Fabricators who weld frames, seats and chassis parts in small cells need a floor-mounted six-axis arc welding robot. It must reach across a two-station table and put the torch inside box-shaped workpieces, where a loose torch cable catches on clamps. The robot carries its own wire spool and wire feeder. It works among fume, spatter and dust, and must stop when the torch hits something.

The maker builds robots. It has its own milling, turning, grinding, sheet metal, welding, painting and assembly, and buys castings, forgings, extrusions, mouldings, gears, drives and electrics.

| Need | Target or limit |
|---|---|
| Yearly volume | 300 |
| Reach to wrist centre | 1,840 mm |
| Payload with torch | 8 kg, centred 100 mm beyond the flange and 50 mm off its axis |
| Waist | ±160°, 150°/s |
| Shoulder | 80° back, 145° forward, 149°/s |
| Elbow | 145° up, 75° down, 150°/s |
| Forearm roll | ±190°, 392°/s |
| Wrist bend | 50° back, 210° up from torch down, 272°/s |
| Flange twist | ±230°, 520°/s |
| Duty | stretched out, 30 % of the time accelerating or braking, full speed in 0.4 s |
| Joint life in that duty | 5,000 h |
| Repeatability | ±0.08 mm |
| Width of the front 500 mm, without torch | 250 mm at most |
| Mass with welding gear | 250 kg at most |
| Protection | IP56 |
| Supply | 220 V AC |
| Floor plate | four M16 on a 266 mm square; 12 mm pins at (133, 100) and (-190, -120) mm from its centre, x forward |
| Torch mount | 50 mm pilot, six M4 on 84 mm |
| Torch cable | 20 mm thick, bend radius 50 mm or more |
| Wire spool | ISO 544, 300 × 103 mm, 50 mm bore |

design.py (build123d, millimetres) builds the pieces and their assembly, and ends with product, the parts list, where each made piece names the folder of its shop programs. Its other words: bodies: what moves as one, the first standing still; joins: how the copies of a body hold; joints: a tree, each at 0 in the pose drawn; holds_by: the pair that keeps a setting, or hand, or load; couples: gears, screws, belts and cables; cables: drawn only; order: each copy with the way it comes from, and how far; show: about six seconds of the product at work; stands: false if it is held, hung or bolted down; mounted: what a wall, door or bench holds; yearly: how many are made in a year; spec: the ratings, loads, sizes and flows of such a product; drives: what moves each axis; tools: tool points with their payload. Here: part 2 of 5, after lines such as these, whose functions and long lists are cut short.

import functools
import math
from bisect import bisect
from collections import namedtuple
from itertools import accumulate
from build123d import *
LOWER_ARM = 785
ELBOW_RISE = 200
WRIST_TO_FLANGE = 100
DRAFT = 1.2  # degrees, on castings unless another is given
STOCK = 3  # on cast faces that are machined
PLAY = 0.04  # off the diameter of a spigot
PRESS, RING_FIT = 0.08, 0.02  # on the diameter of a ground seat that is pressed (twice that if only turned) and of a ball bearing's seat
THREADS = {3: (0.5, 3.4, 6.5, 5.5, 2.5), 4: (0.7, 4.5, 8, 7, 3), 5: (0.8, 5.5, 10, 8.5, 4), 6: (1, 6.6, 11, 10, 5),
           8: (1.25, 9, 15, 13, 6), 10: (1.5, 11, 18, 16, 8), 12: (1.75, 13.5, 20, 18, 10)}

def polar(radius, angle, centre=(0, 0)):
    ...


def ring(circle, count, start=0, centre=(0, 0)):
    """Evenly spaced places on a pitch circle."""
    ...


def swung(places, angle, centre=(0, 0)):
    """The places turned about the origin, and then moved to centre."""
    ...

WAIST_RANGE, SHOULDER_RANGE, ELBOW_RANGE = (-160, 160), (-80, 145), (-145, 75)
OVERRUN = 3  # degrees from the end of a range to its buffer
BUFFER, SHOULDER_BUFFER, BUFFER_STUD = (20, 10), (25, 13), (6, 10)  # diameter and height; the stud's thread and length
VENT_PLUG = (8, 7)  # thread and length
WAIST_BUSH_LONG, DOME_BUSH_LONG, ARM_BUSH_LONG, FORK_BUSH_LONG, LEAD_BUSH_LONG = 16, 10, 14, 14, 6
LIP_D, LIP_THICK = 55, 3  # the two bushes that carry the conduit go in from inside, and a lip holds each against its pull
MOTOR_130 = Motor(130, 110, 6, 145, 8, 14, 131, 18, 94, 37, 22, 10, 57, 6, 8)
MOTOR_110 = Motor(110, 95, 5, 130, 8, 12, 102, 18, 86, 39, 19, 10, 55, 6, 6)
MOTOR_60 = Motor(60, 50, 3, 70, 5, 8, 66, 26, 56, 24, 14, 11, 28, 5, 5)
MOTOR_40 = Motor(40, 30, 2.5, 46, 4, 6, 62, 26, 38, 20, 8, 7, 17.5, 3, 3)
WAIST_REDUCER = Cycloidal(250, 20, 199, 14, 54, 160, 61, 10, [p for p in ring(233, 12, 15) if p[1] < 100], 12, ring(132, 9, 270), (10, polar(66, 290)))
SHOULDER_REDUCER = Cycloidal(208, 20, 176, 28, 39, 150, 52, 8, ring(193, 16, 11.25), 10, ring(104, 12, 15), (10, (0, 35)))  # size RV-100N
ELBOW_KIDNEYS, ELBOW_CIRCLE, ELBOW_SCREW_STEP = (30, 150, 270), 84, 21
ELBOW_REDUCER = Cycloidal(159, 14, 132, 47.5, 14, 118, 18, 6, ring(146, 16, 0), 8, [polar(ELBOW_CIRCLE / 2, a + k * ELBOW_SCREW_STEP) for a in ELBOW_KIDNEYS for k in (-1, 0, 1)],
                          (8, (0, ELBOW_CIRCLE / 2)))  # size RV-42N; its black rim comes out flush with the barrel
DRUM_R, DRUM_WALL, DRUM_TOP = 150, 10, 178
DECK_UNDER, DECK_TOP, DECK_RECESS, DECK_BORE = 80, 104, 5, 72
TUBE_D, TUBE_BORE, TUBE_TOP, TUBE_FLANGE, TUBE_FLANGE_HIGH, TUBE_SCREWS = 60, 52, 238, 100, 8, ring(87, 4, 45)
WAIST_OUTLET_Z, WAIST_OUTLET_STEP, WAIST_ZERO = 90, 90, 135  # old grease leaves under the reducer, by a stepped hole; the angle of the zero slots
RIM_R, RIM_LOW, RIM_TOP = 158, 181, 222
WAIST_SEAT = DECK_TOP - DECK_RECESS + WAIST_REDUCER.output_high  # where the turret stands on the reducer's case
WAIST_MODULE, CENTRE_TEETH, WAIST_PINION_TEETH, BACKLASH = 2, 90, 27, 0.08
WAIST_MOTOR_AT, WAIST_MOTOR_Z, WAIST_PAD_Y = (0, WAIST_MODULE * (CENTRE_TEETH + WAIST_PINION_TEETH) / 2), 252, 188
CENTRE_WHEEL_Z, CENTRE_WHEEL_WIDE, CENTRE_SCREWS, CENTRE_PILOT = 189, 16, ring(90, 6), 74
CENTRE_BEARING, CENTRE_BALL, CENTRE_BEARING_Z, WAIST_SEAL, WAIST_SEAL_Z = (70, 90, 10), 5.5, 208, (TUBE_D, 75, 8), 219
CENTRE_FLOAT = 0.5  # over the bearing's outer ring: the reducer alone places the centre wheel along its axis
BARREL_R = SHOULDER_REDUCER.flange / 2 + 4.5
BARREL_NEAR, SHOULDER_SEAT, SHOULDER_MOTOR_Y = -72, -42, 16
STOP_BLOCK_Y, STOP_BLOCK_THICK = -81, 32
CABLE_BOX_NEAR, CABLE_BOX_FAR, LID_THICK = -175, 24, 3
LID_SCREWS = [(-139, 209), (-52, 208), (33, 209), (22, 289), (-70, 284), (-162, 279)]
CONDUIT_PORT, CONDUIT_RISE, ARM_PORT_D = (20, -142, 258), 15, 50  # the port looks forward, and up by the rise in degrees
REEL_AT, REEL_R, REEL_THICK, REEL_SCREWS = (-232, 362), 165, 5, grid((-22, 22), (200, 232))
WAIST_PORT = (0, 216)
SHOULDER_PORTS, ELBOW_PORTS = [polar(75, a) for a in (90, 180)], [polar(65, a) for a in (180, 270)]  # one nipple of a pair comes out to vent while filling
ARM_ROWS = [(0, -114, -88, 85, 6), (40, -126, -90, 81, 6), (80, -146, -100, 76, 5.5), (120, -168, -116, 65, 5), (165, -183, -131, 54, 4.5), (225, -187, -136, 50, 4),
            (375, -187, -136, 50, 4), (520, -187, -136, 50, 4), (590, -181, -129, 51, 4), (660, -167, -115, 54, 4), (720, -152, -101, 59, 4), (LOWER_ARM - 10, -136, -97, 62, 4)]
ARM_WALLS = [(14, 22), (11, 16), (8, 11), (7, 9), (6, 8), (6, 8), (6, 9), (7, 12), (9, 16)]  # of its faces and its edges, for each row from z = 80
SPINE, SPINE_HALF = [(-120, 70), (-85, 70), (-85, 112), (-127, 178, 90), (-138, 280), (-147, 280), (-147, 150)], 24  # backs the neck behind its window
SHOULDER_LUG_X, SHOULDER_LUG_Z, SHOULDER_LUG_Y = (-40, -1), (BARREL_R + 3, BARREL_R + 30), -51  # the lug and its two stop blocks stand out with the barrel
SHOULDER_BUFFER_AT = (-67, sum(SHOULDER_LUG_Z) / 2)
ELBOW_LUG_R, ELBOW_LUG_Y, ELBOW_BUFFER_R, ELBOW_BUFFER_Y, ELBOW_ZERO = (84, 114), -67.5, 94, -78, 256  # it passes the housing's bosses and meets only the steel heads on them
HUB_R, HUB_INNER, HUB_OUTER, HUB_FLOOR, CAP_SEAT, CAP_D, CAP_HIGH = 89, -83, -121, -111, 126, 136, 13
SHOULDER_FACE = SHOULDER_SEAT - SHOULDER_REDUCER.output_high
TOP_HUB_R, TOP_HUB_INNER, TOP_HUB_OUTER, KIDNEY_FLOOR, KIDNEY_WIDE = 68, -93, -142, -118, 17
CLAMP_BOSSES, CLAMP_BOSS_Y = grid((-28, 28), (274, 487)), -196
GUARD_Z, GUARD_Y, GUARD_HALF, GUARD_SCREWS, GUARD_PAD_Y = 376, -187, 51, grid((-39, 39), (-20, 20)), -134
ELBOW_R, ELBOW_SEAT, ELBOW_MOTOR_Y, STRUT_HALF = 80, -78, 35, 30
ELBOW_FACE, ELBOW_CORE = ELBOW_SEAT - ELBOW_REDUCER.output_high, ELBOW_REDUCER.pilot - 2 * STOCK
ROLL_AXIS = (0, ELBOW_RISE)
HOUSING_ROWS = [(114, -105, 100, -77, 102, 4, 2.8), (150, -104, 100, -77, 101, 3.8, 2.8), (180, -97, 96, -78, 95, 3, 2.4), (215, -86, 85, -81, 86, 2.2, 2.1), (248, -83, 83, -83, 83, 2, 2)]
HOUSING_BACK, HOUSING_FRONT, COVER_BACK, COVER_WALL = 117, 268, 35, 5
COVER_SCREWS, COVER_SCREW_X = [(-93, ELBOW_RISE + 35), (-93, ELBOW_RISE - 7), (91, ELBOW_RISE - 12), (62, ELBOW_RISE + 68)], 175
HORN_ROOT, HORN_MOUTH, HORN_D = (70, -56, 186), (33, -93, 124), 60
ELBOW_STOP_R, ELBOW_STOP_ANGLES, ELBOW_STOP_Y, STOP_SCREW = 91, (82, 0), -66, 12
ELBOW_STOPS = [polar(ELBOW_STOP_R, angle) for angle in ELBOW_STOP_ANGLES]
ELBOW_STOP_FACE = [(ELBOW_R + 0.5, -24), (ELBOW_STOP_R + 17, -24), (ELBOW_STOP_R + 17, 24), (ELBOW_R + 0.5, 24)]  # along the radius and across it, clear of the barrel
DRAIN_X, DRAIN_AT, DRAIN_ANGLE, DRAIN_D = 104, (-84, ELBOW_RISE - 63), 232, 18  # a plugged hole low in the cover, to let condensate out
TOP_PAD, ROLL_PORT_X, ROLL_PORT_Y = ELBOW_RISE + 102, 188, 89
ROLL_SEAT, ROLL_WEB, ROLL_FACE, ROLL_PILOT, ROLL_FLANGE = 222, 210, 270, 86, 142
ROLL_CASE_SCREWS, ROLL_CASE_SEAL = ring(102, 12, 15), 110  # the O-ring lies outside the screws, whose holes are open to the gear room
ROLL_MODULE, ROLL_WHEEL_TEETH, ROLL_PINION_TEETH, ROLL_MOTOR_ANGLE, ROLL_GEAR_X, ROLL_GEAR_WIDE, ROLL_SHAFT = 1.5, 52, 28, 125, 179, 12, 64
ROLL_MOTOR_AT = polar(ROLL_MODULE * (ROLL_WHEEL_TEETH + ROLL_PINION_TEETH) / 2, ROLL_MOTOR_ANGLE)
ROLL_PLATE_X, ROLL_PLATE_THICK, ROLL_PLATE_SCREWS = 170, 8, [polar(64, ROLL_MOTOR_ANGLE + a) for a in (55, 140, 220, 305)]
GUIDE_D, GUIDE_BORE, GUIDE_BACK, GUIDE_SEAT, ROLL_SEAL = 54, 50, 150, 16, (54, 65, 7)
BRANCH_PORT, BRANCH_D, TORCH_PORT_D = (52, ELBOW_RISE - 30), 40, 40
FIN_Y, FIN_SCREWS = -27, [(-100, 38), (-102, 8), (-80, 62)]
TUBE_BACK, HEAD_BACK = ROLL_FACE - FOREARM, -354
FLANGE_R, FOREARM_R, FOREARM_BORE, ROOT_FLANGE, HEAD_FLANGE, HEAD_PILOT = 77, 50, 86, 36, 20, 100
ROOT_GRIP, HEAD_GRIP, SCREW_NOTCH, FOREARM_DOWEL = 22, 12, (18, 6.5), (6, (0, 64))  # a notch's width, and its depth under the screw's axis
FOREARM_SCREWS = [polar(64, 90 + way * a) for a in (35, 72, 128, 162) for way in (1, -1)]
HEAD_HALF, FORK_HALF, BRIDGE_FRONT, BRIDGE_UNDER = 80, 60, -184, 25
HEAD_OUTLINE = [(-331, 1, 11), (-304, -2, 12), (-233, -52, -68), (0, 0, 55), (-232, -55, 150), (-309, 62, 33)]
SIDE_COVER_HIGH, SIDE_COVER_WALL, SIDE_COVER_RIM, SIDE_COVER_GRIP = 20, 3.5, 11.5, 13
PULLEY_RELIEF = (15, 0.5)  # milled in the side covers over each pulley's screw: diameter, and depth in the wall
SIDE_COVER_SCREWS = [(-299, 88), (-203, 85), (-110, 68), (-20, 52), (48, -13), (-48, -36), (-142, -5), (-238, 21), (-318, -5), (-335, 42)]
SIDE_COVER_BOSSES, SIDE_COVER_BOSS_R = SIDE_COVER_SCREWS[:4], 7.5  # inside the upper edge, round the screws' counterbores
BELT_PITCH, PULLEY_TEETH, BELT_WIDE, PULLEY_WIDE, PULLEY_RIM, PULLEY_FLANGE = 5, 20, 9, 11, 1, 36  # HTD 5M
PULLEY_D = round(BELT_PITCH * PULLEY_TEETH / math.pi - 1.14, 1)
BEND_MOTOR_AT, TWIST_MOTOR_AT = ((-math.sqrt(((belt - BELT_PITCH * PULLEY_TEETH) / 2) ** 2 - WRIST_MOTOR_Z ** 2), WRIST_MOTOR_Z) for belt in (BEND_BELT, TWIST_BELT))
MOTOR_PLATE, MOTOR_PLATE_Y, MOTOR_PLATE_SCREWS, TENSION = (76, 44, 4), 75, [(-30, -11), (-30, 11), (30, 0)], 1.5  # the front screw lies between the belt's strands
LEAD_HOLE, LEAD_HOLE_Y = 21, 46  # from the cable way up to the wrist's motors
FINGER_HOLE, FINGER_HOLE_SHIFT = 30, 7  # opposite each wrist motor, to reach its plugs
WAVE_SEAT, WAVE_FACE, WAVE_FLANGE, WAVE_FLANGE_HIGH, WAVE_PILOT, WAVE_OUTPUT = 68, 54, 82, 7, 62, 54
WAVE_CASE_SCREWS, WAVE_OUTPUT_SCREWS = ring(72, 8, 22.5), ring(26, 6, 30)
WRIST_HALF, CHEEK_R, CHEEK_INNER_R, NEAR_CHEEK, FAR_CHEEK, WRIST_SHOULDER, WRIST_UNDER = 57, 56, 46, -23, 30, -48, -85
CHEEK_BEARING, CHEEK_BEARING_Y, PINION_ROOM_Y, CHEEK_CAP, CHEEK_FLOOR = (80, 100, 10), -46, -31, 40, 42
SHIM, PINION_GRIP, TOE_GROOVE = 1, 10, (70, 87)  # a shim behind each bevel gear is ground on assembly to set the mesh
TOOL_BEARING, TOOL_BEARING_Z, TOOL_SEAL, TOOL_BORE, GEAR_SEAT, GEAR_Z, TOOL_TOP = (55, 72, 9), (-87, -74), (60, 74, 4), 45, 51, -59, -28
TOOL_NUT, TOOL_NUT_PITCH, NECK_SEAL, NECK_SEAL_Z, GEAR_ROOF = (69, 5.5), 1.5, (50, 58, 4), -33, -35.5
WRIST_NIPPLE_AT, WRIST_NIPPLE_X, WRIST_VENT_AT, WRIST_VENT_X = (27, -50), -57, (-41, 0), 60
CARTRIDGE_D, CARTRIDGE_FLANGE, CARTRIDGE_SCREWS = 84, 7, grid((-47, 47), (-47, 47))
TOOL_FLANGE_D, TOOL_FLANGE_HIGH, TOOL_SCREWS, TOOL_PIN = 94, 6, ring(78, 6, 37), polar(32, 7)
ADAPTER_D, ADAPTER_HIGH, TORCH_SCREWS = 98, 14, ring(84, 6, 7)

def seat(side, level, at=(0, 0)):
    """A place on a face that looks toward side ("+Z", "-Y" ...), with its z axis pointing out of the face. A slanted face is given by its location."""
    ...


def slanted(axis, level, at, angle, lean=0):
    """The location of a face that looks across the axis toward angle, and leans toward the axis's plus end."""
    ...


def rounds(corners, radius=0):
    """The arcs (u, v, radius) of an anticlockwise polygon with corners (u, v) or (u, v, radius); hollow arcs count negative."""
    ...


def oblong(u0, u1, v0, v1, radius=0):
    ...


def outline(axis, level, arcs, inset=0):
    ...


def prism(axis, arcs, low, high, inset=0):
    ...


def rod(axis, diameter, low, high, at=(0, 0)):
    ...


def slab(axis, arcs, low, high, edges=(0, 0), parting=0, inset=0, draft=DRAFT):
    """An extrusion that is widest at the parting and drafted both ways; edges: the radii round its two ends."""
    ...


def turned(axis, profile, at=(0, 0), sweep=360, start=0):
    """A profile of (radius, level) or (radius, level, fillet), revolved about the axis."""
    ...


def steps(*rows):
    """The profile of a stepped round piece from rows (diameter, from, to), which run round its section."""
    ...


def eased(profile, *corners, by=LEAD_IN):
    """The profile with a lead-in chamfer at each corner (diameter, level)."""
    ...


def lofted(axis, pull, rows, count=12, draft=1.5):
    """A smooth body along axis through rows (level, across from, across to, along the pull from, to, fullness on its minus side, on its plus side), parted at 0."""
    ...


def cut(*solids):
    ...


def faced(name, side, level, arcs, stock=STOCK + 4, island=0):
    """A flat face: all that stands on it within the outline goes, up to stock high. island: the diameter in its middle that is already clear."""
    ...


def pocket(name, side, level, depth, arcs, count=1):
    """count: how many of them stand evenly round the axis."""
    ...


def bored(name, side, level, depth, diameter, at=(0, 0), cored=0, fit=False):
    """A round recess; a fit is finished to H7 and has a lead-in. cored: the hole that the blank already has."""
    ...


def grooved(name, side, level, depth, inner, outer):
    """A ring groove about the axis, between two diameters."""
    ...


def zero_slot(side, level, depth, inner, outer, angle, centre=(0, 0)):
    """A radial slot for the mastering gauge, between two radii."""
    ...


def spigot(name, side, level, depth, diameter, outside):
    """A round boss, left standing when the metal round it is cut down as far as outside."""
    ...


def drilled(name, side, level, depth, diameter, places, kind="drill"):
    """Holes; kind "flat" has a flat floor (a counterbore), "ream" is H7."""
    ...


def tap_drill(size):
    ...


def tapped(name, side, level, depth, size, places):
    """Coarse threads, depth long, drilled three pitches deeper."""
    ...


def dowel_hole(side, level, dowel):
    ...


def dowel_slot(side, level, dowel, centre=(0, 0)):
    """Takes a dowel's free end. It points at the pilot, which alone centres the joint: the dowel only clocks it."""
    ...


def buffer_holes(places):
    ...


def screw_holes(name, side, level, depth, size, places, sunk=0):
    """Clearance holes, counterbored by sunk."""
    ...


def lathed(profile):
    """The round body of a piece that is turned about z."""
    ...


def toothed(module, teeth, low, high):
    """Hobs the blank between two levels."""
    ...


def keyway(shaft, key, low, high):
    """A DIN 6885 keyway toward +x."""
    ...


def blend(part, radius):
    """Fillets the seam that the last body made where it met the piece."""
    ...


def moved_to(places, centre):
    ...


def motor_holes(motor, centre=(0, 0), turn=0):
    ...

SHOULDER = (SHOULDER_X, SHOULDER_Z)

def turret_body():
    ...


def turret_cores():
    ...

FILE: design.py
def make_turret():
    reducer = SHOULDER_REDUCER
    with BuildPart() as turret:
        add(turret_body())
        cut(*turret_cores())
        faced("case face", "-Z", WAIST_SEAT, [(0, 0, 132)], STOCK + 1, 190)
        bored("case seat", "-Z", WAIST_SEAT, WAIST_REDUCER.back + 3, WAIST_REDUCER.pilot, cored=192, fit=True)
        bored("bearing seat", "-Z", CENTRE_BEARING_Z, CENTRE_BEARING[2] + CENTRE_FLOAT, CENTRE_BEARING[1] + RING_FIT, cored=66, fit=True)  # G7: the load stands still on the outer ring, which slides in
        bored("relief for the inner ring", "-Z", WAIST_SEAL_Z - 1, 1, CENTRE_BEARING[1] - 7, cored=66)
        bored("seal seat", "-Z", WAIST_SEAL_Z, WAIST_SEAL[2], WAIST_SEAL[1], cored=66, fit=True)
        tapped("case screws", "-Z", WAIST_SEAT, 22, WAIST_REDUCER.case_screw, WAIST_REDUCER.case_holes)
        zero_slot("-Z", RIM_LOW, 8, DRUM_R - 6, RIM_R + 2, WAIST_ZERO)
        faced("motor pad", "+Z", WAIST_MOTOR_Z, oblong(-68, 68, 49, WAIST_PAD_Y + 16, 10.5), 6)
        bored("motor 1 seat", "+Z", WAIST_MOTOR_Z, MOTOR_130.pilot_high + 1, MOTOR_130.pilot, WAIST_MOTOR_AT, fit=True)
        bored("pinion room", "+Z", WAIST_MOTOR_Z - MOTOR_130.pilot_high - 1, WAIST_MOTOR_Z - MOTOR_130.pilot_high - CENTRE_WHEEL_Z + 2, 63, WAIST_MOTOR_AT)
        bored("room for the end screw", "+Z", CENTRE_WHEEL_Z - 3, 4, 16, WAIST_MOTOR_AT)
        tapped("motor 1 screws", "+Z", WAIST_MOTOR_Z, 18, MOTOR_130.screw, motor_holes(MOTOR_130, WAIST_MOTOR_AT))
        faced("barrel rim", "-Y", BARREL_NEAR, [(*SHOULDER, BARREL_R + 2)], BARREL_NEAR - STOP_BLOCK_Y + 1, reducer.flange - 9)
        zero_slot("-Y", BARREL_NEAR, 6, BARREL_R - 8, BARREL_R + 2, 180, SHOULDER)
        bored("flange room", "-Y", BARREL_NEAR, SHOULDER_SEAT - BARREL_NEAR, reducer.flange + 1, SHOULDER, reducer.pilot - 2 * STOCK)
        bored("reducer 2 seat", "-Y", SHOULDER_SEAT, reducer.back + 3, reducer.pilot, SHOULDER, 116, True)
        tapped("reducer 2 screws", "-Y", SHOULDER_SEAT, 18, reducer.case_screw, moved_to(reducer.case_holes, SHOULDER))
        faced("lid face", "-Y", CABLE_BOX_NEAR, oblong(-180, 50, 195, 318), STOCK + 1)
        tapped("lid screws", "-Y", CABLE_BOX_NEAR, 9, 4, LID_SCREWS)
        faced("motor 2 face", "+Y", SHOULDER_MOTOR_Y, rounds([(62, 404), (250, 404), (250, 570), (62, 570)], 10.5), STOCK + 1)
        bored("motor 2 seat", "+Y", SHOULDER_MOTOR_Y, 11, MOTOR_130.pilot, SHOULDER, 104, True)
        tapped("motor 2 screws", "+Y", SHOULDER_MOTOR_Y, 18, MOTOR_130.screw, motor_holes(MOTOR_130, SHOULDER))
        ports = moved_to(SHOULDER_PORTS, SHOULDER)
        drilled("grease ways", "+Y", SHOULDER_MOTOR_Y, 29, tap_drill(6), ports)
        tapped("grease ports", "+Y", SHOULDER_MOTOR_Y, 8, 6, ports)
        faced("reel plate face", "+Y", WAIST_PAD_Y, oblong(-70, 70, RIM_LOW - 4, WAIST_MOTOR_Z + 4), STOCK + 1)
        tapped("reel plate screws", "+Y", WAIST_PAD_Y, 17, 8, REEL_SCREWS)
        drilled("waist grease way", "+Y", WAIST_PAD_Y, 40, tap_drill(6), [WAIST_PORT])
        tapped("waist grease port", "+Y", WAIST_PAD_Y, 8, 6, [WAIST_PORT])
    return turret.part


TOP_HUB = (0, LOWER_ARM)
SHOULDER_BUFFERS = [seat(side, x, SHOULDER_BUFFER_AT) for side, x in zip(("-X", "+X"), SHOULDER_LUG_X)]
ELBOW_MEETS = (ELBOW_STOP_ANGLES[0] - ELBOW_RANGE[0] + OVERRUN, ELBOW_STOP_ANGLES[1] - ELBOW_RANGE[1] - OVERRUN)  # where the stop screws come to, going up and going down
ELBOW_LUG_BACK = THREADS[STOP_SCREW][3] / 2 + BUFFER[1]
ELBOW_BUFFERS = [slanted("Y", ELBOW_BUFFER_Y, *swung([(ELBOW_BUFFER_R, way * ELBOW_LUG_BACK)], angle, TOP_HUB), angle - 90 * way) for angle, way in zip(ELBOW_MEETS, (1, -1))]


def elbow_lug():
    """A buffer stands on each flank; a toe reaches under the front one."""
    (inner, outer), (up, down), back = ELBOW_LUG_R, ELBOW_MEETS, ELBOW_LUG_BACK
    toe = [(outer + 2, -back), (outer + 2, 5), (outer - 7, 5), (outer - 7, -back), (inner, -back)]
    return rounds(swung([(inner, back), (outer - 4, back)], up, TOP_HUB) + swung(toe, down, TOP_HUB), 2)


@functools.cache
def lower_arm_body():
    with BuildPart() as arm:
        add(lofted("Z", "X", [(z, outer, inner, -half, half, n, n) for z, outer, inner, half, n in ARM_ROWS], 24))
        add(turned("Y", [(0, HUB_INNER + STOCK), (HUB_R, HUB_INNER + STOCK), (HUB_R, HUB_OUTER + 5, 3), (CAP_D / 2 + 2, HUB_OUTER + 2), (CAP_D / 2 - 1, HUB_OUTER - STOCK), (0, HUB_OUTER - STOCK)]))
        blend(arm, 8)
        add(turned("Y", [(0, TOP_HUB_INNER + STOCK), (TOP_HUB_R, TOP_HUB_INNER + STOCK), (TOP_HUB_R, TOP_HUB_OUTER + 1, 20), (0, TOP_HUB_OUTER - 7)], TOP_HUB))
        blend(arm, 8)
        add(slab("X", rounds(SPINE, 4), -SPINE_HALF, SPINE_HALF, (3, 3)))
        add(slab("X", oblong(-128, SHOULDER_LUG_Y, *SHOULDER_LUG_Z, 4), *SHOULDER_LUG_X, (1, 1)))  # stop lug of the shoulder
        add(prism("Y", elbow_lug(), -122, ELBOW_LUG_Y + STOCK))
        add(slab("X", oblong(GUARD_Y - STOCK, GUARD_PAD_Y, GUARD_Z - 33, GUARD_Z + 33, 9), -48, 48, (6, 6)))
        blend(arm, 5)
        for z in sorted({z for _, z in CLAMP_BOSSES}):
            add(slab("X", oblong(CLAMP_BOSS_Y - 2, -170, z - 8, z + 8, 3), -36, 36, (2, 2)) & prism("Y", [(-28, z, 8.5), (28, z, 8.5)], -210, -160))
            blend(arm, 3)
    return arm.part


@functools.cache
def lower_arm_cores():  # but for the two windows
    rows = [(z, outer + face, inner - face, edge - half, half - edge, 4, 4) for (z, outer, inner, half, _), (face, edge) in zip(ARM_ROWS[2:], ARM_WALLS)]
    with BuildPart() as core:
        add(lofted("Z", "X", rows, 18))
        cut(*(prism("Y", [(x, GUARD_Z + z, 9), (1.5 * x, GUARD_Z + z, 12)], GUARD_Y, GUARD_PAD_Y) for x, z in GUARD_SCREWS))
        add(prism("Y", rounds([(-56, 30, 5), (56, 30, 5), (42, 150, 38), (-42, 150, 38)]), -215, HUB_OUTER - STOCK - 1)
            & prism("X", rounds([(-220, 20), (-110, 20), (-118, 80), (-156, 160), (-220, 160)]), -60, 60))
        add(prism("Y", oblong(-27, 27, LOWER_ARM - 160, LOWER_ARM - 76, 20), -205, -140))
    return core.part, rod("Y", CAP_SEAT - 2 * STOCK, -150, HUB_FLOOR - STOCK), slab("Y", [(*TOP_HUB, 24)], TOP_HUB_OUTER + 6, -60, (6, 0))


def kidney(angle):
    """The pocket round three screws of the elbow's hub."""
    ends = [(*polar(ELBOW_CIRCLE / 2, angle + way * ELBOW_SCREW_STEP, TOP_HUB), KIDNEY_WIDE / 2) for way in (-1, 1)]
    return [ends[0], (*TOP_HUB, (ELBOW_CIRCLE + KIDNEY_WIDE) / 2 - 0.1), ends[1]]


def make_lower_arm():
    with BuildPart() as arm:
        add(lower_arm_body())
        cut(*lower_arm_cores())
        faced("hub face", "+Y", HUB_INNER, [(0, 0, HUB_R + 2)], STOCK + 1)
        bored("reducer 2 seat", "+Y", HUB_INNER, HUB_INNER - SHOULDER_FACE, SHOULDER_REDUCER.output, fit=True)
        screw_holes("shoulder screws", "+Y", SHOULDER_FACE, SHOULDER_FACE - HUB_FLOOR + STOCK, SHOULDER_REDUCER.output_screw, SHOULDER_REDUCER.output_holes)
        dowel_slot("+Y", SHOULDER_FACE, SHOULDER_REDUCER.dowel)
        zero_slot("+Y", HUB_INNER, 8, HUB_R - 10, HUB_R + 2, 180)
        faced("top hub face", "+Y", TOP_HUB_INNER, [(*TOP_HUB, TOP_HUB_R + 2)], STOCK + 1)
        bored("reducer 3 seat", "+Y", TOP_HUB_INNER, TOP_HUB_INNER - ELBOW_FACE, ELBOW_REDUCER.output, TOP_HUB, fit=True)
        screw_holes("elbow screws", "+Y", ELBOW_FACE, ELBOW_FACE - KIDNEY_FLOOR + 1, ELBOW_REDUCER.output_screw, moved_to(ELBOW_REDUCER.output_holes, TOP_HUB))
        dowel_slot("+Y", ELBOW_FACE, ELBOW_REDUCER.dowel, TOP_HUB)
        faced("end of the elbow's lug", "+Y", ELBOW_LUG_Y, oblong(-62, 34, LOWER_ARM - 120, LOWER_ARM - 72), STOCK + 1)
        zero_slot("+Y", ELBOW_LUG_Y, 6, ELBOW_LUG_R[0] - 5, ELBOW_LUG_R[1] + 2, ELBOW_ZERO, TOP_HUB)
        buffer_holes(SHOULDER_BUFFERS + ELBOW_BUFFERS)
        screw_holes("guard screws", "+Y", GUARD_PAD_Y, GUARD_PAD_Y - GUARD_Y + STOCK, 6, moved_to(GUARD_SCREWS, (0, GUARD_Z)), 8)
        faced("cap face", "-Y", HUB_OUTER, [(0, 0, CAP_D / 2 + 1)], 18, CAP_SEAT - 8)
        bored("cap seat", "-Y", HUB_OUTER, HUB_FLOOR - HUB_OUTER, CAP_SEAT, fit=True)
        pocket("notch to prise the cap", "-Y", HUB_OUTER - 1, 4, oblong(-CAP_D / 2 - 12, 3 - CAP_D / 2, -7, 7, 4.5))
        for angle in ELBOW_KIDNEYS:
            pocket("screw pocket", "-Y", TOP_HUB_OUTER - 12, KIDNEY_FLOOR - TOP_HUB_OUTER + 12, kidney(angle))
        faced("guard pad", "-Y", GUARD_Y, oblong(-56, 56, GUARD_Z - 53, GUARD_Z + 53), STOCK + 1)
        for z in sorted({z for _, z in CLAMP_BOSSES}):
            faced("clamp boss", "-Y", CLAMP_BOSS_Y, oblong(-40, 40, z - 12, z + 12), STOCK)
            pocket("conduit bed", "-Y", CLAMP_BOSS_Y, 8.5, oblong(-19, 19, z - 22, z + 22, 10.5))
        tapped("clamp bosses", "-Y", CLAMP_BOSS_Y, 10, 6, CLAMP_BOSSES)
    return arm.part


@functools.cache
def guard_body():
    with BuildPart() as guard:
        levels = ((STOCK, GUARD_HALF + 1, GUARD_HALF), (-28, GUARD_HALF, GUARD_HALF - 2), (-52, 33, 36))
        shell = Solid.make_loft([outline("Y", y, oblong(-x, x, -z, z, 7)) for y, x, z in levels], ruled=True)
        add(shell.fillet(5, shell.edges().group_by(Axis.Y)[0]))
        cut(prism("Z", rounds([(-33, 10), (-31, -30, 10), (-20, -45, 8), (20, -45, 8), (31, -30, 10), (33, 10)]), -60, 60))
    return guard.part


def make_guard():
    with BuildPart() as guard:
        add(guard_body())
        faced("feet", "+Y", 0, oblong(-56, 56, -55, 55), STOCK + 1)
        tapped("screws", "+Y", 0, 14, 6, GUARD_SCREWS)
    return guard.part


def round_roll_axis(rows):
    return [(x, ELBOW_RISE + low, ELBOW_RISE + high, near, far, n_near, n_far) for x, near, far, low, high, n_near, n_far in rows]


def shrunk(row, wall, x):
    return (x, row[1] + wall, row[2] - wall, row[3] + wall, row[4] - wall, *row[5:])


def outward(at, radius):
    """A slot that runs from a cover screw out through the wall."""
    return [(*at, radius), (at[0] * 1.25, ELBOW_RISE + (at[1] - ELBOW_RISE) * 1.25, radius)]


def roll_room(axis_r, motor_r, centre=ROLL_AXIS):
    return [(*centre, axis_r), (*moved_to([ROLL_MOTOR_AT], centre)[0], motor_r)]


@functools.cache
def elbow_body():
    with BuildPart() as elbow:
        add(lofted("X", "Y", round_roll_axis(HOUSING_ROWS), 10))
        add(turned("X", [(0, 240), (78, 240), (84, 245, 4), (84, 252, 4), (79, 257, 3), (79, HOUSING_FRONT + STOCK), (0, HOUSING_FRONT + STOCK)], ROLL_AXIS))
        blend(elbow, 5)
        strut = [(0, -2, 80.5), (237, 141, 13.5), (132, 141, 13.5), (96, 129, -23), (20, 60, 30)]
        add(slab("Y", strut, -STRUT_HALF, STRUT_HALF, (12, 7)))
        blend(elbow, 2.5)
        add(slab("Y", [(0, 0, ELBOW_R + 1)], ELBOW_SEAT - STOCK, ELBOW_MOTOR_Y + STOCK, draft=1))
        add(slab("Y", rounds([(124, 62, 10), (168, 66, 12), (160, 140, 8), (122, 140, 2), (122, 120, 2), (74, 120, 6)]), -52, 0, (1, 0)))  # gusset
        add(slab("Y", rounds([(-112, -6), (-40, -20), (-20, 60), (-92, 76), (-112, 50)], 10), FIN_Y - STOCK, 0))  # fin for the feeder
        add(slab("Y", oblong(-5, 48, 60, 97, 5), -48, 10, (3, 3)))
        add(slab("Y", oblong(156, 198, ELBOW_RISE + 60, TOP_PAD, 5), -10, 12, (3, 3)))  # top pad
        blend(elbow, 5)
        add(slab("Y", [(124, 22, 6.5), (146, 44, 6.5)], 0, STRUT_HALF + 16, (0, 4)))  # rib behind the strut
        for at, angle in zip(ELBOW_STOPS, ELBOW_STOP_ANGLES):
            add(slab("Y", [(*at, 14), (*polar(ELBOW_R - 10, angle), 17)], ELBOW_STOP_Y - STOCK, 0))
    return elbow.part

@functools.cache
def elbow_cores():
    first, second = HOUSING_ROWS[:2]
    with BuildPart() as housing:
        add(lofted("X", "Y", round_roll_axis([shrunk(first, 7, 95), shrunk(second, 7, 145), shrunk(second, 9, ROLL_PLATE_X - STOCK)]), 4))
        cut(*(rod("X", 17, 90, ROLL_PLATE_X, at) for at in COVER_SCREWS))
        add(prism("X", roll_room(70.5, 41.5), 95, ROLL_PLATE_X - STOCK))
        add(prism("X", roll_room(57, 25), ROLL_PLATE_X - 10, ROLL_WEB - STOCK))
        add(turned("X", [(0, 190), (39, 190), (39, ROLL_SEAT + STOCK), (70, ROLL_SEAT + STOCK), (70, HOUSING_FRONT + 30), (0, HOUSING_FRONT + 30)], ROLL_AXIS))
    barrel = turned("Y", [(0, ELBOW_SEAT - 30), (ELBOW_CORE / 2, ELBOW_SEAT - 30), (ELBOW_CORE / 2, -22), (68, -18, 4), (68, 6, 5), (51, 16), (51, 26), (44, 28), (44, ELBOW_MOTOR_Y + 30), (0, ELBOW_MOTOR_Y + 30)])
    relief = slab("Y", rounds([(92, -2), (196, 106), (118, 106), (72, 80), (96, 40)], 12), -14, STRUT_HALF + 20, (8, 0), STRUT_HALF + 20)
    return housing.part, barrel, relief, *(prism("X", outward(at, 6), COVER_SCREW_X, 236) for at in COVER_SCREWS)


def make_elbow_housing():
    reducer = ELBOW_REDUCER
    with BuildPart() as elbow:
        add(elbow_body())
        cut(*elbow_cores())
        faced("reducer 3 face", "-Y", ELBOW_SEAT, [(0, 0, ELBOW_R + 3)], STOCK + 1, ELBOW_CORE - 2)
        bored("reducer 3 seat", "-Y", ELBOW_SEAT, reducer.back + 3, reducer.pilot, cored=ELBOW_CORE, fit=True)
        tapped("reducer 3 screws", "-Y", ELBOW_SEAT, 14, reducer.case_screw, reducer.case_holes)
        for angle in ELBOW_STOP_ANGLES:
            faced("stop face", "-Y", ELBOW_STOP_Y, rounds(swung(ELBOW_STOP_FACE, angle), 8.5), ELBOW_STOP_Y - ELBOW_SEAT)
        tapped("stops", "-Y", ELBOW_STOP_Y, 34, STOP_SCREW, ELBOW_STOPS)
        zero_slot("-Y", ELBOW_SEAT, 10, ELBOW_R - 7, ELBOW_R + 2, ELBOW_ZERO)
        faced("fin face", "-Y", FIN_Y, rounds([(-125, -20), (-88, -20), (-80, 30), (-52, 68), (-52, 90), (-125, 90)], 10.5), STOCK + 1)
        tapped("feeder arm screws", "-Y", FIN_Y, 16, 8, FIN_SCREWS)
        faced("motor 3 face", "+Y", ELBOW_MOTOR_Y, [(0, 0, ELBOW_R + 3)], STOCK + 1, 86)
        bored("motor 3 seat", "+Y", ELBOW_MOTOR_Y, 10, MOTOR_110.pilot, cored=88, fit=True)
        tapped("motor 3 screws", "+Y", ELBOW_MOTOR_Y, 18, MOTOR_110.screw, motor_holes(MOTOR_110))
        drilled("grease ways", "+Y", ELBOW_MOTOR_Y, 34, tap_drill(6), ELBOW_PORTS)
        tapped("grease ports", "+Y", ELBOW_MOTOR_Y, 8, 6, ELBOW_PORTS)
        bored("face for the roll gears' nipple", "+Y", ROLL_PORT_Y + 9, 9, 18, (ROLL_PORT_X, ELBOW_RISE))
        drilled("roll grease way", "+Y", ROLL_PORT_Y, 35, tap_drill(6), [(ROLL_PORT_X, ELBOW_RISE)])
        tapped("roll grease port", "+Y", ROLL_PORT_Y, 8, 6, [(ROLL_PORT_X, ELBOW_RISE)])
        drilled("roll vent", "+Z", TOP_PAD, 48, tap_drill(VENT_PLUG[0]), [(ROLL_PORT_X, 0)])
        tapped("roll vent plug", "+Z", TOP_PAD, 10, VENT_PLUG[0], [(ROLL_PORT_X, 0)])
        faced("front face", "+X", HOUSING_FRONT, [(*ROLL_AXIS, 84)], STOCK + 1, 138)
        bored("reducer 4 room", "+X", HOUSING_FRONT, HOUSING_FRONT - ROLL_SEAT, ROLL_FLANGE + 4, ROLL_AXIS, 78)
        bored("reducer 4 seat", "+X", ROLL_SEAT, ROLL_SEAT - ROLL_WEB + STOCK + 1, ROLL_PILOT, ROLL_AXIS, 78, True)
        screw_holes("reducer 4 screws", "+X", ROLL_SEAT, ROLL_SEAT - ROLL_WEB + STOCK + 1, 5, moved_to(ROLL_CASE_SCREWS, ROLL_AXIS))
        zero_slot("+X", HOUSING_FRONT, 8, FLANGE_R - 2, FLANGE_R + 6, 0, ROLL_AXIS)
        faced("cover face", "-X", HOUSING_BACK, oblong(-110, 105, ELBOW_RISE - 79, ELBOW_RISE + 107, 10.5), STOCK + 1)
        screw_holes("cover screws", "-X", HOUSING_BACK, COVER_SCREW_X - HOUSING_BACK + 1, 6, COVER_SCREWS)
        pocket("motor plate face", "-X", ROLL_PLATE_X - STOCK - 6, STOCK + 6, roll_room(70, 41))
        tapped("motor plate screws", "-X", ROLL_PLATE_X, 12, 4, moved_to(ROLL_PLATE_SCREWS, ROLL_AXIS))
        bored("screw face of the web", "-X", ROLL_WEB - STOCK - 1, STOCK + 1, 113, ROLL_AXIS, 78)
    return elbow.part


def horn(diameter, start, end, flare=0):
    way = (Vector(HORN_MOUTH) - Vector(HORN_ROOT)).normalized()
    long = (Vector(HORN_MOUTH) - Vector(HORN_ROOT)).length + end
    return turned("Z", [(0, start), (diameter / 2 + flare, start), (diameter / 2, long), (0, long)]).moved(Plane(HORN_ROOT, z_dir=way).location)


def cover_rows(wall, last):
    rim = HOUSING_ROWS[0]
    edge = [(0, 24, 0), (2, 16, 25), (7, 9, 52), (16, 5, 76), (30, 3, 90)]  # the rounded back: how far forward, how far in, and its slope
    return round_roll_axis([*(shrunk(rim, across, COVER_BACK + along) for along, across in (polar(wall, slope, at) for *at, slope in edge)), shrunk(rim, wall, last)])


@functools.cache
def elbow_cover_body():
    with BuildPart() as cover:
        add(lofted("X", "Y", cover_rows(0, HOUSING_BACK + STOCK), 14))
        add(horn(HORN_D, 0, 0, 7))
        blend(cover, 8)
    return cover.part


@functools.cache
def elbow_cover_core():
    with BuildPart() as core:
        add(lofted("X", "Y", cover_rows(COVER_WALL, HOUSING_BACK + 20), 14))
        cut(*(turned("X", [(0, 76), (3, 76), (9, 88), (9, 150), (0, 150)], at) + prism("X", outward(at, 6), 90, 150) for at in COVER_SCREWS))
        add(horn(ARM_PORT_D, 0, 25))
        add(horn(LIP_D, -8, -ARM_BUSH_LONG, 4))
        add(rod("X", TORCH_PORT_D, COVER_BACK - 20, COVER_BACK + 20, ROLL_AXIS))
        add(rod("X", BRANCH_D, COVER_BACK - 20, COVER_BACK + 20, BRANCH_PORT))
    return core.part


DRAIN = slanted("X", DRAIN_X, DRAIN_AT, DRAIN_ANGLE)


def make_elbow_cover():
    with BuildPart() as cover:
        add(elbow_cover_body())
        cut(elbow_cover_core())
        faced("rim", "+X", HOUSING_BACK, oblong(-110, 105, ELBOW_RISE - 82, ELBOW_RISE + 107), STOCK + 1)
        tapped("screws", "+X", HOUSING_BACK, 14, 6, COVER_SCREWS)
        drilled("drain", DRAIN, 1, COVER_WALL + 4, DRAIN_D, [(0, 0)])
    return cover.part


TUBE_LONG = HEAD_BACK - TUBE_BACK


@functools.cache
def forearm_tube_body():
    neck, end = TUBE_LONG - HEAD_FLANGE, TUBE_LONG + STOCK
    with BuildPart() as tube:
        add(turned("X", [(0, -STOCK), (FLANGE_R, -STOCK), (FLANGE_R, 17, 2), (FLANGE_R - 3, 20), (FLANGE_R - 3, ROOT_FLANGE - 7, 5), (FOREARM_R, ROOT_FLANGE + 5, 8),
                         (FOREARM_R, neck - 5, 8), (FLANGE_R, neck + 5, 4), (FLANGE_R, end), (0, end)]))
        for angle in (52, 128, 232, 308):  # ribs
            add(prism("X", rounds([polar(r, angle + a) for r, a in ((45, -24), (55, -5), (55, 5), (45, 24))], 2), ROOT_FLANGE - 5, neck + 5))
            blend(tube, 5)
        add(slab("Z", oblong(ROOT_FLANGE - 8, 88, -9, 9, 3), -62, -44, (2, 0)))  # pad
        blend(tube, 3)
    return tube.part


def forearm_tube_core():
    return turned("X", [(0, -35), (GUIDE_D / 2 - STOCK, -35), (GUIDE_D / 2 - STOCK, GUIDE_SEAT + 6), (FOREARM_BORE / 2, GUIDE_SEAT + 14, 6), (FOREARM_BORE / 2, TUBE_LONG + 40), (0, TUBE_LONG + 40)])


def screw_notches(y, z):
    """The flat seats of a screw in each flange. Either flange hides the other from the end, so they are milled from the nearest side."""
    wide, deep = SCREW_NOTCH
    axis, up, across = ("Y", y, z) if abs(y) > abs(z) else ("Z", z, y)
    side, floor = "+-"[up < 0] + axis, abs(up) - deep
    top = math.ceil(math.sqrt(FLANGE_R ** 2 - (abs(across) - wide / 2) ** 2))
    for span in ((ROOT_GRIP, ROOT_FLANGE + 12), (TUBE_LONG - HEAD_FLANGE - 12, TUBE_LONG - HEAD_GRIP)):
        pocket("screw notch", side, math.copysign(top, up), top - floor, oblong(*span, across - wide / 2, across + wide / 2, 3.1))


def make_forearm_tube():
    with BuildPart() as tube:
        add(forearm_tube_body())
        cut(forearm_tube_core())
        for at in FOREARM_SCREWS:
            screw_notches(*at)
        faced("root face", "-X", 0, [(0, 0, FLANGE_R + 4)], STOCK + 1, GUIDE_D - 8)
        bored("reducer 4 seat", "-X", 0, 4, HEAD_PILOT, cored=GUIDE_D - 2 * STOCK, fit=True)
        bored("guide tube seat", "-X", 4, GUIDE_SEAT, GUIDE_D, cored=GUIDE_D - 2 * STOCK, fit=True)
        bored("cable way", "-X", 4 + GUIDE_SEAT, 6, GUIDE_BORE + 1, cored=GUIDE_D - 2 * STOCK)
        screw_holes("root screws", "-X", 0, ROOT_GRIP + 1, 6, FOREARM_SCREWS)
        dowel_slot("-X", 0, FOREARM_DOWEL)
        zero_slot("-X", 0, 10, FLANGE_R - 5, FLANGE_R + 2, 0)
        faced("head face", "+X", TUBE_LONG, [(0, 0, FLANGE_R + 4)], STOCK + 1, FOREARM_BORE - 2)
        bored("head seat", "+X", TUBE_LONG, 5, HEAD_PILOT, cored=FOREARM_BORE, fit=True)
        screw_holes("head screws", "+X", TUBE_LONG, HEAD_GRIP + 1, 6, FOREARM_SCREWS)
        dowel_hole("+X", TUBE_LONG, FOREARM_DOWEL)
    return tube.part


@functools.cache
def forearm_head_body():
    with BuildPart() as head:
        add(rod("X", 2 * FLANGE_R, HEAD_BACK - 4 - STOCK, -200) & slab("Y", [(-400, -85, 5), (-349, -85, 5), (-212, -80, -86), (-212, 40, 5), (-400, 85, 5)], -90, 90))
        add(slab("Y", HEAD_OUTLINE, -HEAD_HALF - STOCK, HEAD_HALF + STOCK, inset=-HEAD_HALF * math.tan(math.radians(DRAFT))))
        blend(head, 5)
        for way in (1, -1):  # the beams are hollowed under the belts
            cut(slab("Y", [(-152, 31, 22), (-74, 12, 29), (-156, 44, 18)], *sorted((way * (FORK_HALF + 8), way * (HEAD_HALF + 5))), (3, 0)[::way], way * 100, draft=3))
        add(slab("Y", [(-300, -24, 10), (-233, -69, -68), (-20, -24, 26), (-232, 20, 10)], 0, HEAD_HALF - 1, (0, 3), inset=-1.5))  # the left beam is the deeper one
        add(slab("Y", oblong(-158, -134, -30, 0, 4), FORK_HALF - 5, HEAD_HALF - 2, (0, 2)))  # boss under the left beam
        blend(head, 3)
        add(slab("Y", oblong(-156, -132, -25, 0, 4), 2 - HEAD_HALF, -FORK_HALF + 5, (2, 0)))  # boss under the right beam
        add(slab("Y", oblong(46, 59, -24, 2, 3), FORK_HALF - 5, HEAD_HALF + STOCK))  # lug on the left beam's nose
    return head.part


@functools.cache
def forearm_head_cores():  # but for the fork
    with BuildPart() as core:
        add(prism("X", [(0, 0, FORK_HALF), (FORK_HALF - 8, BRIDGE_UNDER - 8, 8), (8 - FORK_HALF, BRIDGE_UNDER - 8, 8)], HEAD_BACK + 26, BRIDGE_FRONT + 10))
        add(prism("Y", rounds([(-250, -100), (90, -100), (90, 120), (BRIDGE_FRONT, 120), (BRIDGE_FRONT, BRIDGE_UNDER - 1, 4), (-250, BRIDGE_UNDER - 1)]), -FORK_HALF, FORK_HALF))
        add(rod("X", FOREARM_BORE, HEAD_BACK - 40, HEAD_BACK + 30))
        add(rod("Y", WAVE_PILOT - 2 * STOCK, -HEAD_HALF - 25, HEAD_HALF + 25))
        add(prism("Y", rounds([(HEAD_BACK + 26, 10), (BEND_MOTOR_AT[0] - 40, 10), (BEND_MOTOR_AT[0] - 40, 85), (HEAD_BACK + 26, 74)], 6), -52, 52))
    with BuildPart() as chamber:
        add(prism("Y", oblong(BEND_MOTOR_AT[0] - 32, BRIDGE_FRONT - 7, BRIDGE_UNDER + 6, 85, 6), -66, 66))
        for (x, z), way in ((BEND_MOTOR_AT, 1), (TWIST_MOTOR_AT, -1)):
            add(prism("Y", oblong(x - 23, x + 23, z - 22, z + 22, 4), way * 50, way * (HEAD_HALF + 25)))
            add(rod("Z", LEAD_HOLE, BRIDGE_UNDER - 3, BRIDGE_UNDER + 10, (x, -way * LEAD_HOLE_Y)))
            add(rod("Y", FINGER_HOLE, -way * 50, -way * (HEAD_HALF + 25), (x - way * FINGER_HOLE_SHIFT, z)))
    return core.part, chamber.part


def make_forearm_head():
    long, wide, _ = MOTOR_PLATE
    with BuildPart() as head:
        add(forearm_head_body())
        cut(*forearm_head_cores())
        for side, (x, z) in (("+Y", BEND_MOTOR_AT), ("-Y", TWIST_MOTOR_AT)):
            way = int(side[0] + "1")
            faced("cover face", side, way * HEAD_HALF, oblong(-348, 64, -64, 100), STOCK + 1)
            bored("reducer room", side, way * HEAD_HALF, HEAD_HALF - WAVE_SEAT, WAVE_FLANGE + 2, cored=WAVE_PILOT - 2 * STOCK)
            bored("reducer seat", side, way * WAVE_SEAT, WAVE_SEAT - FORK_HALF + 1, WAVE_PILOT, cored=WAVE_PILOT - 2 * STOCK, fit=True)
            tapped("reducer screws", side, way * WAVE_SEAT, WAVE_SEAT - FORK_HALF + 2, 4, WAVE_CASE_SCREWS)
            pocket("motor plate bed", side, way * HEAD_HALF, HEAD_HALF - MOTOR_PLATE_Y, oblong(x - long / 2 - 2, x + long / 2 + 2, z - wide / 2 - 2, z + wide / 2 + 2, 4.5))
            tapped("motor plate screws", side, way * MOTOR_PLATE_Y, 11, 4, moved_to(MOTOR_PLATE_SCREWS, (x, z)))
            tapped("cover screws", side, way * HEAD_HALF, 9, 4, SIDE_COVER_SCREWS)
        faced("spigot end", "-X", HEAD_BACK - 4, [(0, 0, FLANGE_R + 4)], STOCK + 1, FOREARM_BORE - 2)
        spigot("spigot", "-X", HEAD_BACK - 4, 4, HEAD_PILOT - PLAY, 2 * FLANGE_R + 8)
        tapped("tube screws", "-X", HEAD_BACK, 14, 6, FOREARM_SCREWS)
        dowel_slot("-X", HEAD_BACK, FOREARM_DOWEL)
        zero_slot("+Y", HEAD_HALF, HEAD_HALF - FORK_HALF + 1, 50, 58, 90)
    return head.part


@functools.cache
def side_cover_body(way):
    """way: 1 for the left cover, -1 for the right one; its rim lies at y = 0."""
    with BuildPart() as cover:
        add(slab("Y", HEAD_OUTLINE, 0, SIDE_COVER_HIGH, (0, 11 if way > 0 else 5), draft=8))
        add(slab("Y", HEAD_OUTLINE, -STOCK / 2, 0, parting=-STOCK / 2, draft=0))
        if way < 0:
            mirror(about=Plane.XZ, mode=Mode.REPLACE)
    return cover.part


def side_cover_core(way):
    inner = [(-318, 14, 6), (-297, 14, 6), (-233, -52, -68 - SIDE_COVER_RIM), (0, 0, 55 - SIDE_COVER_RIM), (-232, -55, 150 - SIDE_COVER_RIM), (-309, 62, 33 - SIDE_COVER_RIM)]
    with BuildPart() as core:
        add(slab("Y", inner, *(-18 * way, (SIDE_COVER_HIGH - SIDE_COVER_WALL) * way)[::way], (0, 2)[::way], -STOCK * way, draft=2))
        cut(*(slab("Y", [(*at, SIDE_COVER_BOSS_R)], -SIDE_COVER_HIGH, SIDE_COVER_HIGH, parting=SIDE_COVER_HIGH * way, draft=2) for at in SIDE_COVER_BOSSES))
    return core.part


def make_side_cover(way):
    outside, inside = ("+Y", "-Y")[::way]
    across, deep = PULLEY_RELIEF
    pulleys = [(0, 0), BEND_MOTOR_AT if way > 0 else TWIST_MOTOR_AT]
    with BuildPart() as cover:
        add(side_cover_body(way))
        cut(side_cover_core(way))
        faced("rim", inside, 0, oblong(-348, 64, -64, 100), STOCK)
        drilled("room for the pulley screws", inside, way * (SIDE_COVER_HIGH - SIDE_COVER_WALL - STOCK / 2), STOCK / 2 + deep, across, pulleys, "flat")
        screw_holes("screws", outside, way * SIDE_COVER_HIGH, SIDE_COVER_HIGH + 1, 4, SIDE_COVER_SCREWS, SIDE_COVER_HIGH - SIDE_COVER_GRIP)
    return cover.part


def make_left_cover():
    return make_side_cover(1)


def make_right_cover():
    return make_side_cover(-1)


@functools.cache
def wrist_body_cast():
    wide, low = WRIST_HALF + STOCK, WRIST_UNDER - STOCK
    fork = rounds([(-wide, low, 2), (wide, low, 2), (wide, 70, 2), (FAR_CHEEK, 70, 2), (FAR_CHEEK, WRIST_SHOULDER, 10), (NEAR_CHEEK, WRIST_SHOULDER, 10), (NEAR_CHEEK, 70, 2), (-wide, 70, 2)])
    side = [(-WRIST_HALF + 2, -100, 2), (WRIST_HALF - 2, -100, 2), (WRIST_HALF - 10, -64, 10), (66, -40, -16), (0, 0, CHEEK_R), (-66, -40, -16), (10 - WRIST_HALF, -64, 10)]
    with BuildPart() as wrist:
        add(slab("X", fork, -WRIST_HALF - 2, WRIST_HALF + 2) & prism("Y", side, -70, 70) & prism("Z", oblong(-WRIST_HALF - 0.5, WRIST_HALF + 0.5, -wide - 1, wide + 1, 16), -100, 80))
        cut(turned("Z", [(62, 0), (62, -64, 4), (85, -71), (85, 0)]) - rod("Y", 2 * CHEEK_R + 2, -70, 70))  # round above the four screw lugs
        cut(turned("Y", [(CHEEK_R + 1, -37), (CHEEK_INNER_R, NEAR_CHEEK), (CHEEK_INNER_R, FAR_CHEEK), (CHEEK_INNER_R + 3, wide + 1), (70, wide + 1), (70, -37)], sweep=240, start=210))
        add(turned("Z", [(0, WRIST_SHOULDER - 8), (53, WRIST_SHOULDER - 8), (44, -27, 6), (0, -20)]))  # hood over the bevel gear
        blend(wrist, 4)
        add(slab("X", rounds([(-18, -83), (30, -83), (30, -52, 12), (-32, -52), (-32, -66), (-18, -68)], 3), 40, WRIST_HALF + 4, (0, 1.5)))  # front pad
        add(slab("X", oblong(FAR_CHEEK - 3, FAR_CHEEK + 4, -45, 4, 2), -34, 34, (1.5, 1.5)))  # rib inside the left cheek
        add(slab("X", oblong(WRIST_VENT_AT[0] - 8, WRIST_VENT_AT[0] + 8, -9, 9, 5), 0, WRIST_VENT_X, (0, 1)))  # boss for the vent plug
        add(slab("X", [(*WRIST_NIPPLE_AT, 8)], WRIST_NIPPLE_X, 0, (1, 0)))  # boss for the grease nipple
    return wrist.part


def wrist_core():
    return rod("Y", 88, -90, -36) + turned("Z", [(0, -120), (37, -120), (37, -39), (20, -39), (20, 5), (0, 5)])


def make_wrist_body():
    with BuildPart() as wrist:
        add(wrist_body_cast())
        cut(wrist_core())
        faced("right face", "-Y", -WRIST_HALF, oblong(-62, 62, WRIST_UNDER - 8, 62), STOCK + 1)
        bored("bearing seat", "-Y", -WRIST_HALF, WRIST_HALF + CHEEK_BEARING_Y + 0.5, CHEEK_BEARING[1] - RING_FIT, cored=88, fit=True)  # the ring stays off the shoulder, so that the shim alone places the pinion
        bored("pinion room", "-Y", CHEEK_BEARING_Y, PINION_ROOM_Y - CHEEK_BEARING_Y, CHEEK_BEARING[1] - 4)
        grooved("room for the pinion's toes", "-Y", PINION_ROOM_Y, NEAR_CHEEK - 4 - PINION_ROOM_Y, *TOE_GROOVE)
        bored("cap seat", "-Y", PINION_ROOM_Y, NEAR_CHEEK - PINION_ROOM_Y + 2, CHEEK_CAP)
        pocket("relief between the screw lugs", "-Y", -WRIST_HALF, 3, oblong(-28, 28, WRIST_UNDER - 14, -60, 10.5))
        bored("screw well", "-Y", FAR_CHEEK - 5, CHEEK_FLOOR - FAR_CHEEK + 5, CHEEK_CAP)
        faced("left face", "+Y", WRIST_HALF, oblong(-62, 62, WRIST_UNDER - 8, 62), STOCK + 1)
        bored("reducer 5 seat", "+Y", WRIST_HALF, WRIST_HALF - WAVE_FACE, WAVE_OUTPUT, fit=True)
        screw_holes("reducer 5 screws", "+Y", WAVE_FACE, WAVE_FACE - CHEEK_FLOOR + 1, 5, WAVE_OUTPUT_SCREWS)
        zero_slot("+Y", WRIST_HALF, 10, CHEEK_INNER_R - 3, CHEEK_INNER_R + 5, 90)
        faced("cartridge face", "-Z", WRIST_UNDER, oblong(-62, 62, -62, 62), STOCK + 1)
        bored("cartridge seat", "-Z", WRIST_UNDER, GEAR_Z + 1 - WRIST_UNDER, CARTRIDGE_D, cored=74, fit=True)
        bored("gear room", "-Z", GEAR_Z + 1, GEAR_ROOF - GEAR_Z - 1, 80, cored=40)
        bored("seal seat", "-Z", GEAR_ROOF, NECK_SEAL_Z + NECK_SEAL[2] - GEAR_ROOF, NECK_SEAL[1], cored=40, fit=True)
        bored("room for the shaft's neck", "-Z", NECK_SEAL_Z + NECK_SEAL[2], TOOL_TOP + 2.5 - NECK_SEAL_Z - NECK_SEAL[2], NECK_SEAL[0] + 2, cored=40)
        bored("cable way", "-Z", TOOL_TOP + 2.5, 6, TOOL_BORE, cored=40)
        tapped("cartridge screws", "-Z", WRIST_UNDER, 12, 4, CARTRIDGE_SCREWS)
        drilled("grease way", "-X", WRIST_NIPPLE_X, 32, tap_drill(6), [WRIST_NIPPLE_AT])
        tapped("grease port", "-X", WRIST_NIPPLE_X, 8, 6, [WRIST_NIPPLE_AT])
        tapped("vent", "+X", WRIST_VENT_X, 10, VENT_PLUG[0], [WRIST_VENT_AT])
    return wrist.part


# ---------------------------------------------------------------- turned pieces, each about its own z axis
def make_cable_tube():
    top = TUBE_TOP - DECK_UNDER
    with BuildPart() as tube:
        profile = steps((TUBE_FLANGE, -TUBE_FLANGE_HIGH, 0), (DECK_BORE - PLAY, 0, 7), (TUBE_D, 7, top), (TUBE_BORE, top, -TUBE_FLANGE_HIGH))
        lathed(eased(profile, (TUBE_FLANGE, -TUBE_FLANGE_HIGH), (DECK_BORE, 7), (TUBE_D, top), (TUBE_BORE, top), (TUBE_BORE, -TUBE_FLANGE_HIGH), by=1))
        screw_holes("screws", "-Z", -TUBE_FLANGE_HIGH, TUBE_FLANGE_HIGH + 1, 5, TUBE_SCREWS)
    return tube.part


def make_centre_wheel():
    tip, seat_d = WAIST_MODULE * (CENTRE_TEETH + 2), CENTRE_BEARING[0] + RING_FIT
    shoulder = CENTRE_BEARING_Z - CENTRE_WHEEL_Z
    top = shoulder + CENTRE_BEARING[2] - 0.5
    with BuildPart() as wheel:
        profile = steps((tip, 0, CENTRE_WHEEL_WIDE), (seat_d + 6, CENTRE_WHEEL_WIDE, shoulder), (seat_d, shoulder, top), (TUBE_D + 2, top, 3), (CENTRE_PILOT, 3, 0))
        lathed(eased(profile, (seat_d, top), (CENTRE_PILOT, 0)))
        toothed(WAIST_MODULE, CENTRE_TEETH, 0, CENTRE_WHEEL_WIDE)
        screw_holes("screws", "+Z", CENTRE_WHEEL_WIDE, CENTRE_WHEEL_WIDE + 1, 6, CENTRE_SCREWS, 6.5)
    return wheel.part


def pinion(motor, module, teeth, hub, first, last, washer_room=0):
    """A pinion on a motor's shaft; levels count from the motor's flange."""
    end = motor.shaft_end + 0.5
    recess = [(washer_room, last, end)] if washer_room else []
    with BuildPart() as gear:
        profile = steps((hub, motor.collar, first), (module * (teeth + 2), first, last), *recess, (motor.shaft, end, motor.collar))
        lathed(eased(profile, (hub, motor.collar), (motor.shaft, motor.collar)))
        toothed(module, teeth, first, last)
        keyway(motor.shaft, motor.key, motor.collar, end)
    return gear.part


def make_waist_pinion():
    last = WAIST_MOTOR_Z - CENTRE_WHEEL_Z + 1
    return pinion(MOTOR_130, WAIST_MODULE, WAIST_PINION_TEETH, 38, last - CENTRE_WHEEL_WIDE - 2, last, 32)


def make_roll_pinion():
    return pinion(MOTOR_60, ROLL_MODULE, ROLL_PINION_TEETH, 26, MOTOR_60.shaft_end - ROLL_GEAR_WIDE, MOTOR_60.shaft_end + 0.5)


def make_roll_wheel():
    with BuildPart() as wheel:
        profile = steps((ROLL_MODULE * (ROLL_WHEEL_TEETH + 2), 0, ROLL_GEAR_WIDE), (ROLL_SHAFT, ROLL_GEAR_WIDE, 0))
        lathed(eased(profile, (ROLL_SHAFT, 0), (ROLL_SHAFT, ROLL_GEAR_WIDE)))
        toothed(ROLL_MODULE, ROLL_WHEEL_TEETH, 0, ROLL_GEAR_WIDE)
    return wheel.part


def make_guide_tube():
    long = ROLL_FACE + 4 + GUIDE_SEAT - GUIDE_BACK
    with BuildPart() as tube:
        profile = steps((GUIDE_D + PRESS, 0, long), (GUIDE_BORE, long, 0))
        lathed(eased(profile, (GUIDE_D, 0), (GUIDE_D, long), (GUIDE_BORE, 0), (GUIDE_BORE, long), by=0.6))
    return tube.part


def make_shoulder_cap():
    with BuildPart() as cap:
        hollow = [(0, 9), *steps((CAP_D - 30, 9, 1), (CAP_SEAT - 5, 1, -4))]
        lathed(eased([*hollow, *steps((CAP_SEAT + 2 * PRESS, -4, 0), (CAP_D, 0, 2)), (CAP_D / 2 - 11, CAP_HIGH, 12), (0, CAP_HIGH)], (CAP_SEAT, -4)))
    return cap.part


def make_pulley():  # HTD 5M
    with BuildPart() as pulley:
        lathed(eased(steps((PULLEY_FLANGE, 0, PULLEY_RIM), (PULLEY_D, PULLEY_RIM, PULLEY_WIDE), (MOTOR_40.shaft, PULLEY_WIDE, 0)), (MOTOR_40.shaft, 0)))
        pocket("tooth gaps", "+Z", PULLEY_WIDE, PULLEY_WIDE - PULLEY_RIM, [(PULLEY_D / 2 + out, 0, 1.6) for out in (2, -0.6)], PULLEY_TEETH)
        keyway(MOTOR_40.shaft, MOTOR_40.key, 0, PULLEY_WIDE)
    return pulley.part


def key_outline(middle, long, wide):
    return [(0, middle + way * (long - wide) / 2, wide / 2) for way in (-1, 1)]


TOOL_PILOT, TOOL_PIN_D = 50, 4
TOOL_NUT_Z, SPACER_Z = TOOL_BEARING_Z[1] + TOOL_BEARING[2], TOOL_BEARING_Z[0] + TOOL_BEARING[2]
SPACER_LONG, SPACER_D = TOOL_BEARING_Z[1] - SPACER_Z, TOOL_BEARING[0] + 5

# The tool shaft's diameters (across, from, to): for the lower seal, the bearings, the nut's thread, the gear and the upper seal
TOOL_SEATS = [(d, low + WRIST_TO_FLANGE, high + WRIST_TO_FLANGE) for d, low, high in (
    (TOOL_SEAL[0], TOOL_FLANGE_HIGH - WRIST_TO_FLANGE, TOOL_BEARING_Z[0]), (TOOL_BEARING[0] + RING_FIT, TOOL_BEARING_Z[0], TOOL_NUT_Z - 1.5), (TOOL_BEARING[0], TOOL_NUT_Z - 0.5, GEAR_Z),
    (GEAR_SEAT + PRESS, GEAR_Z, GEAR_Z + 18.5), (NECK_SEAL[0] - PLAY, GEAR_Z + 19.5, TOOL_TOP))]


def make_tool_shaft():
    """The hollow shaft of axis 6; z = 0 is the tool flange. The gear is pressed against the shaft's own shoulder, clear of the nut."""
    top = TOOL_SEATS[-1][2]
    with BuildPart() as shaft:
        profile = steps((TOOL_FLANGE_D, 0, TOOL_FLANGE_HIGH), *TOOL_SEATS, (TOOL_BORE, top, 3), (TOOL_PILOT, 3, 0))
        lathed(eased(profile, (TOOL_FLANGE_D, 0), *((d, high) for d, _, high in TOOL_SEATS[::2]), (TOOL_BORE, top), (TOOL_PILOT, 0)))
        zero_slot("-Z", 0, TOOL_FLANGE_HIGH + 0.5, TOOL_FLANGE_D / 2 - 6, TOOL_FLANGE_D / 2 + 2, 180)
        tapped("adapter screws", "-Z", 0, TOOL_FLANGE_HIGH + 2, 4, TOOL_SCREWS)
        drilled("locating pin", "-Z", 0, TOOL_FLANGE_HIGH - 2, TOOL_PIN_D, [TOOL_PIN], "ream")
    return shaft.part


def make_tool_spacer():
    """Between the inner rings; it is ground on assembly, 0.01 to 0.02 shorter than the cartridge's shoulder, which gives the pair its preload."""
    with BuildPart() as spacer:
        lathed(eased(steps((SPACER_D, 0, SPACER_LONG), (TOOL_BEARING[0] + 0.2, SPACER_LONG, 0)), (SPACER_D, 0), (SPACER_D, SPACER_LONG), by=0.3))
    return spacer.part


def make_tool_nut():
    """Clamps the inner rings and their spacer; it goes on with threadlocker."""
    across, high = TOOL_NUT
    with BuildPart() as nut:
        lathed(eased(steps((SPACER_D, 0, 1), (across, 1, high), (TOOL_BEARING[0], high, 0)), (across, high)))
        drilled("spanner holes", "+Z", high, 3, 3, ring((across + TOOL_BEARING[0]) / 2, 4))
    return nut.part


def make_wear_bush():
    """Lines the tool shaft and the adapter; z = 0 is under its collar, which is trapped between shaft and wrist body."""
    long = TOOL_TOP + WRIST_TO_FLANGE + ADAPTER_HIGH
    with BuildPart() as bush:
        profile = steps((TOOL_BORE + 4, -1.5, 0), (TOOL_BORE + 2 * PRESS, 0, 18), (TOOL_BORE - 0.3, 20, long), (TOOL_BORE - 4, long, -1.5))
        lathed(eased(profile, (TOOL_BORE - 4, long), (TOOL_BORE - 4, -1.5), by=0.8))
    return bush.part
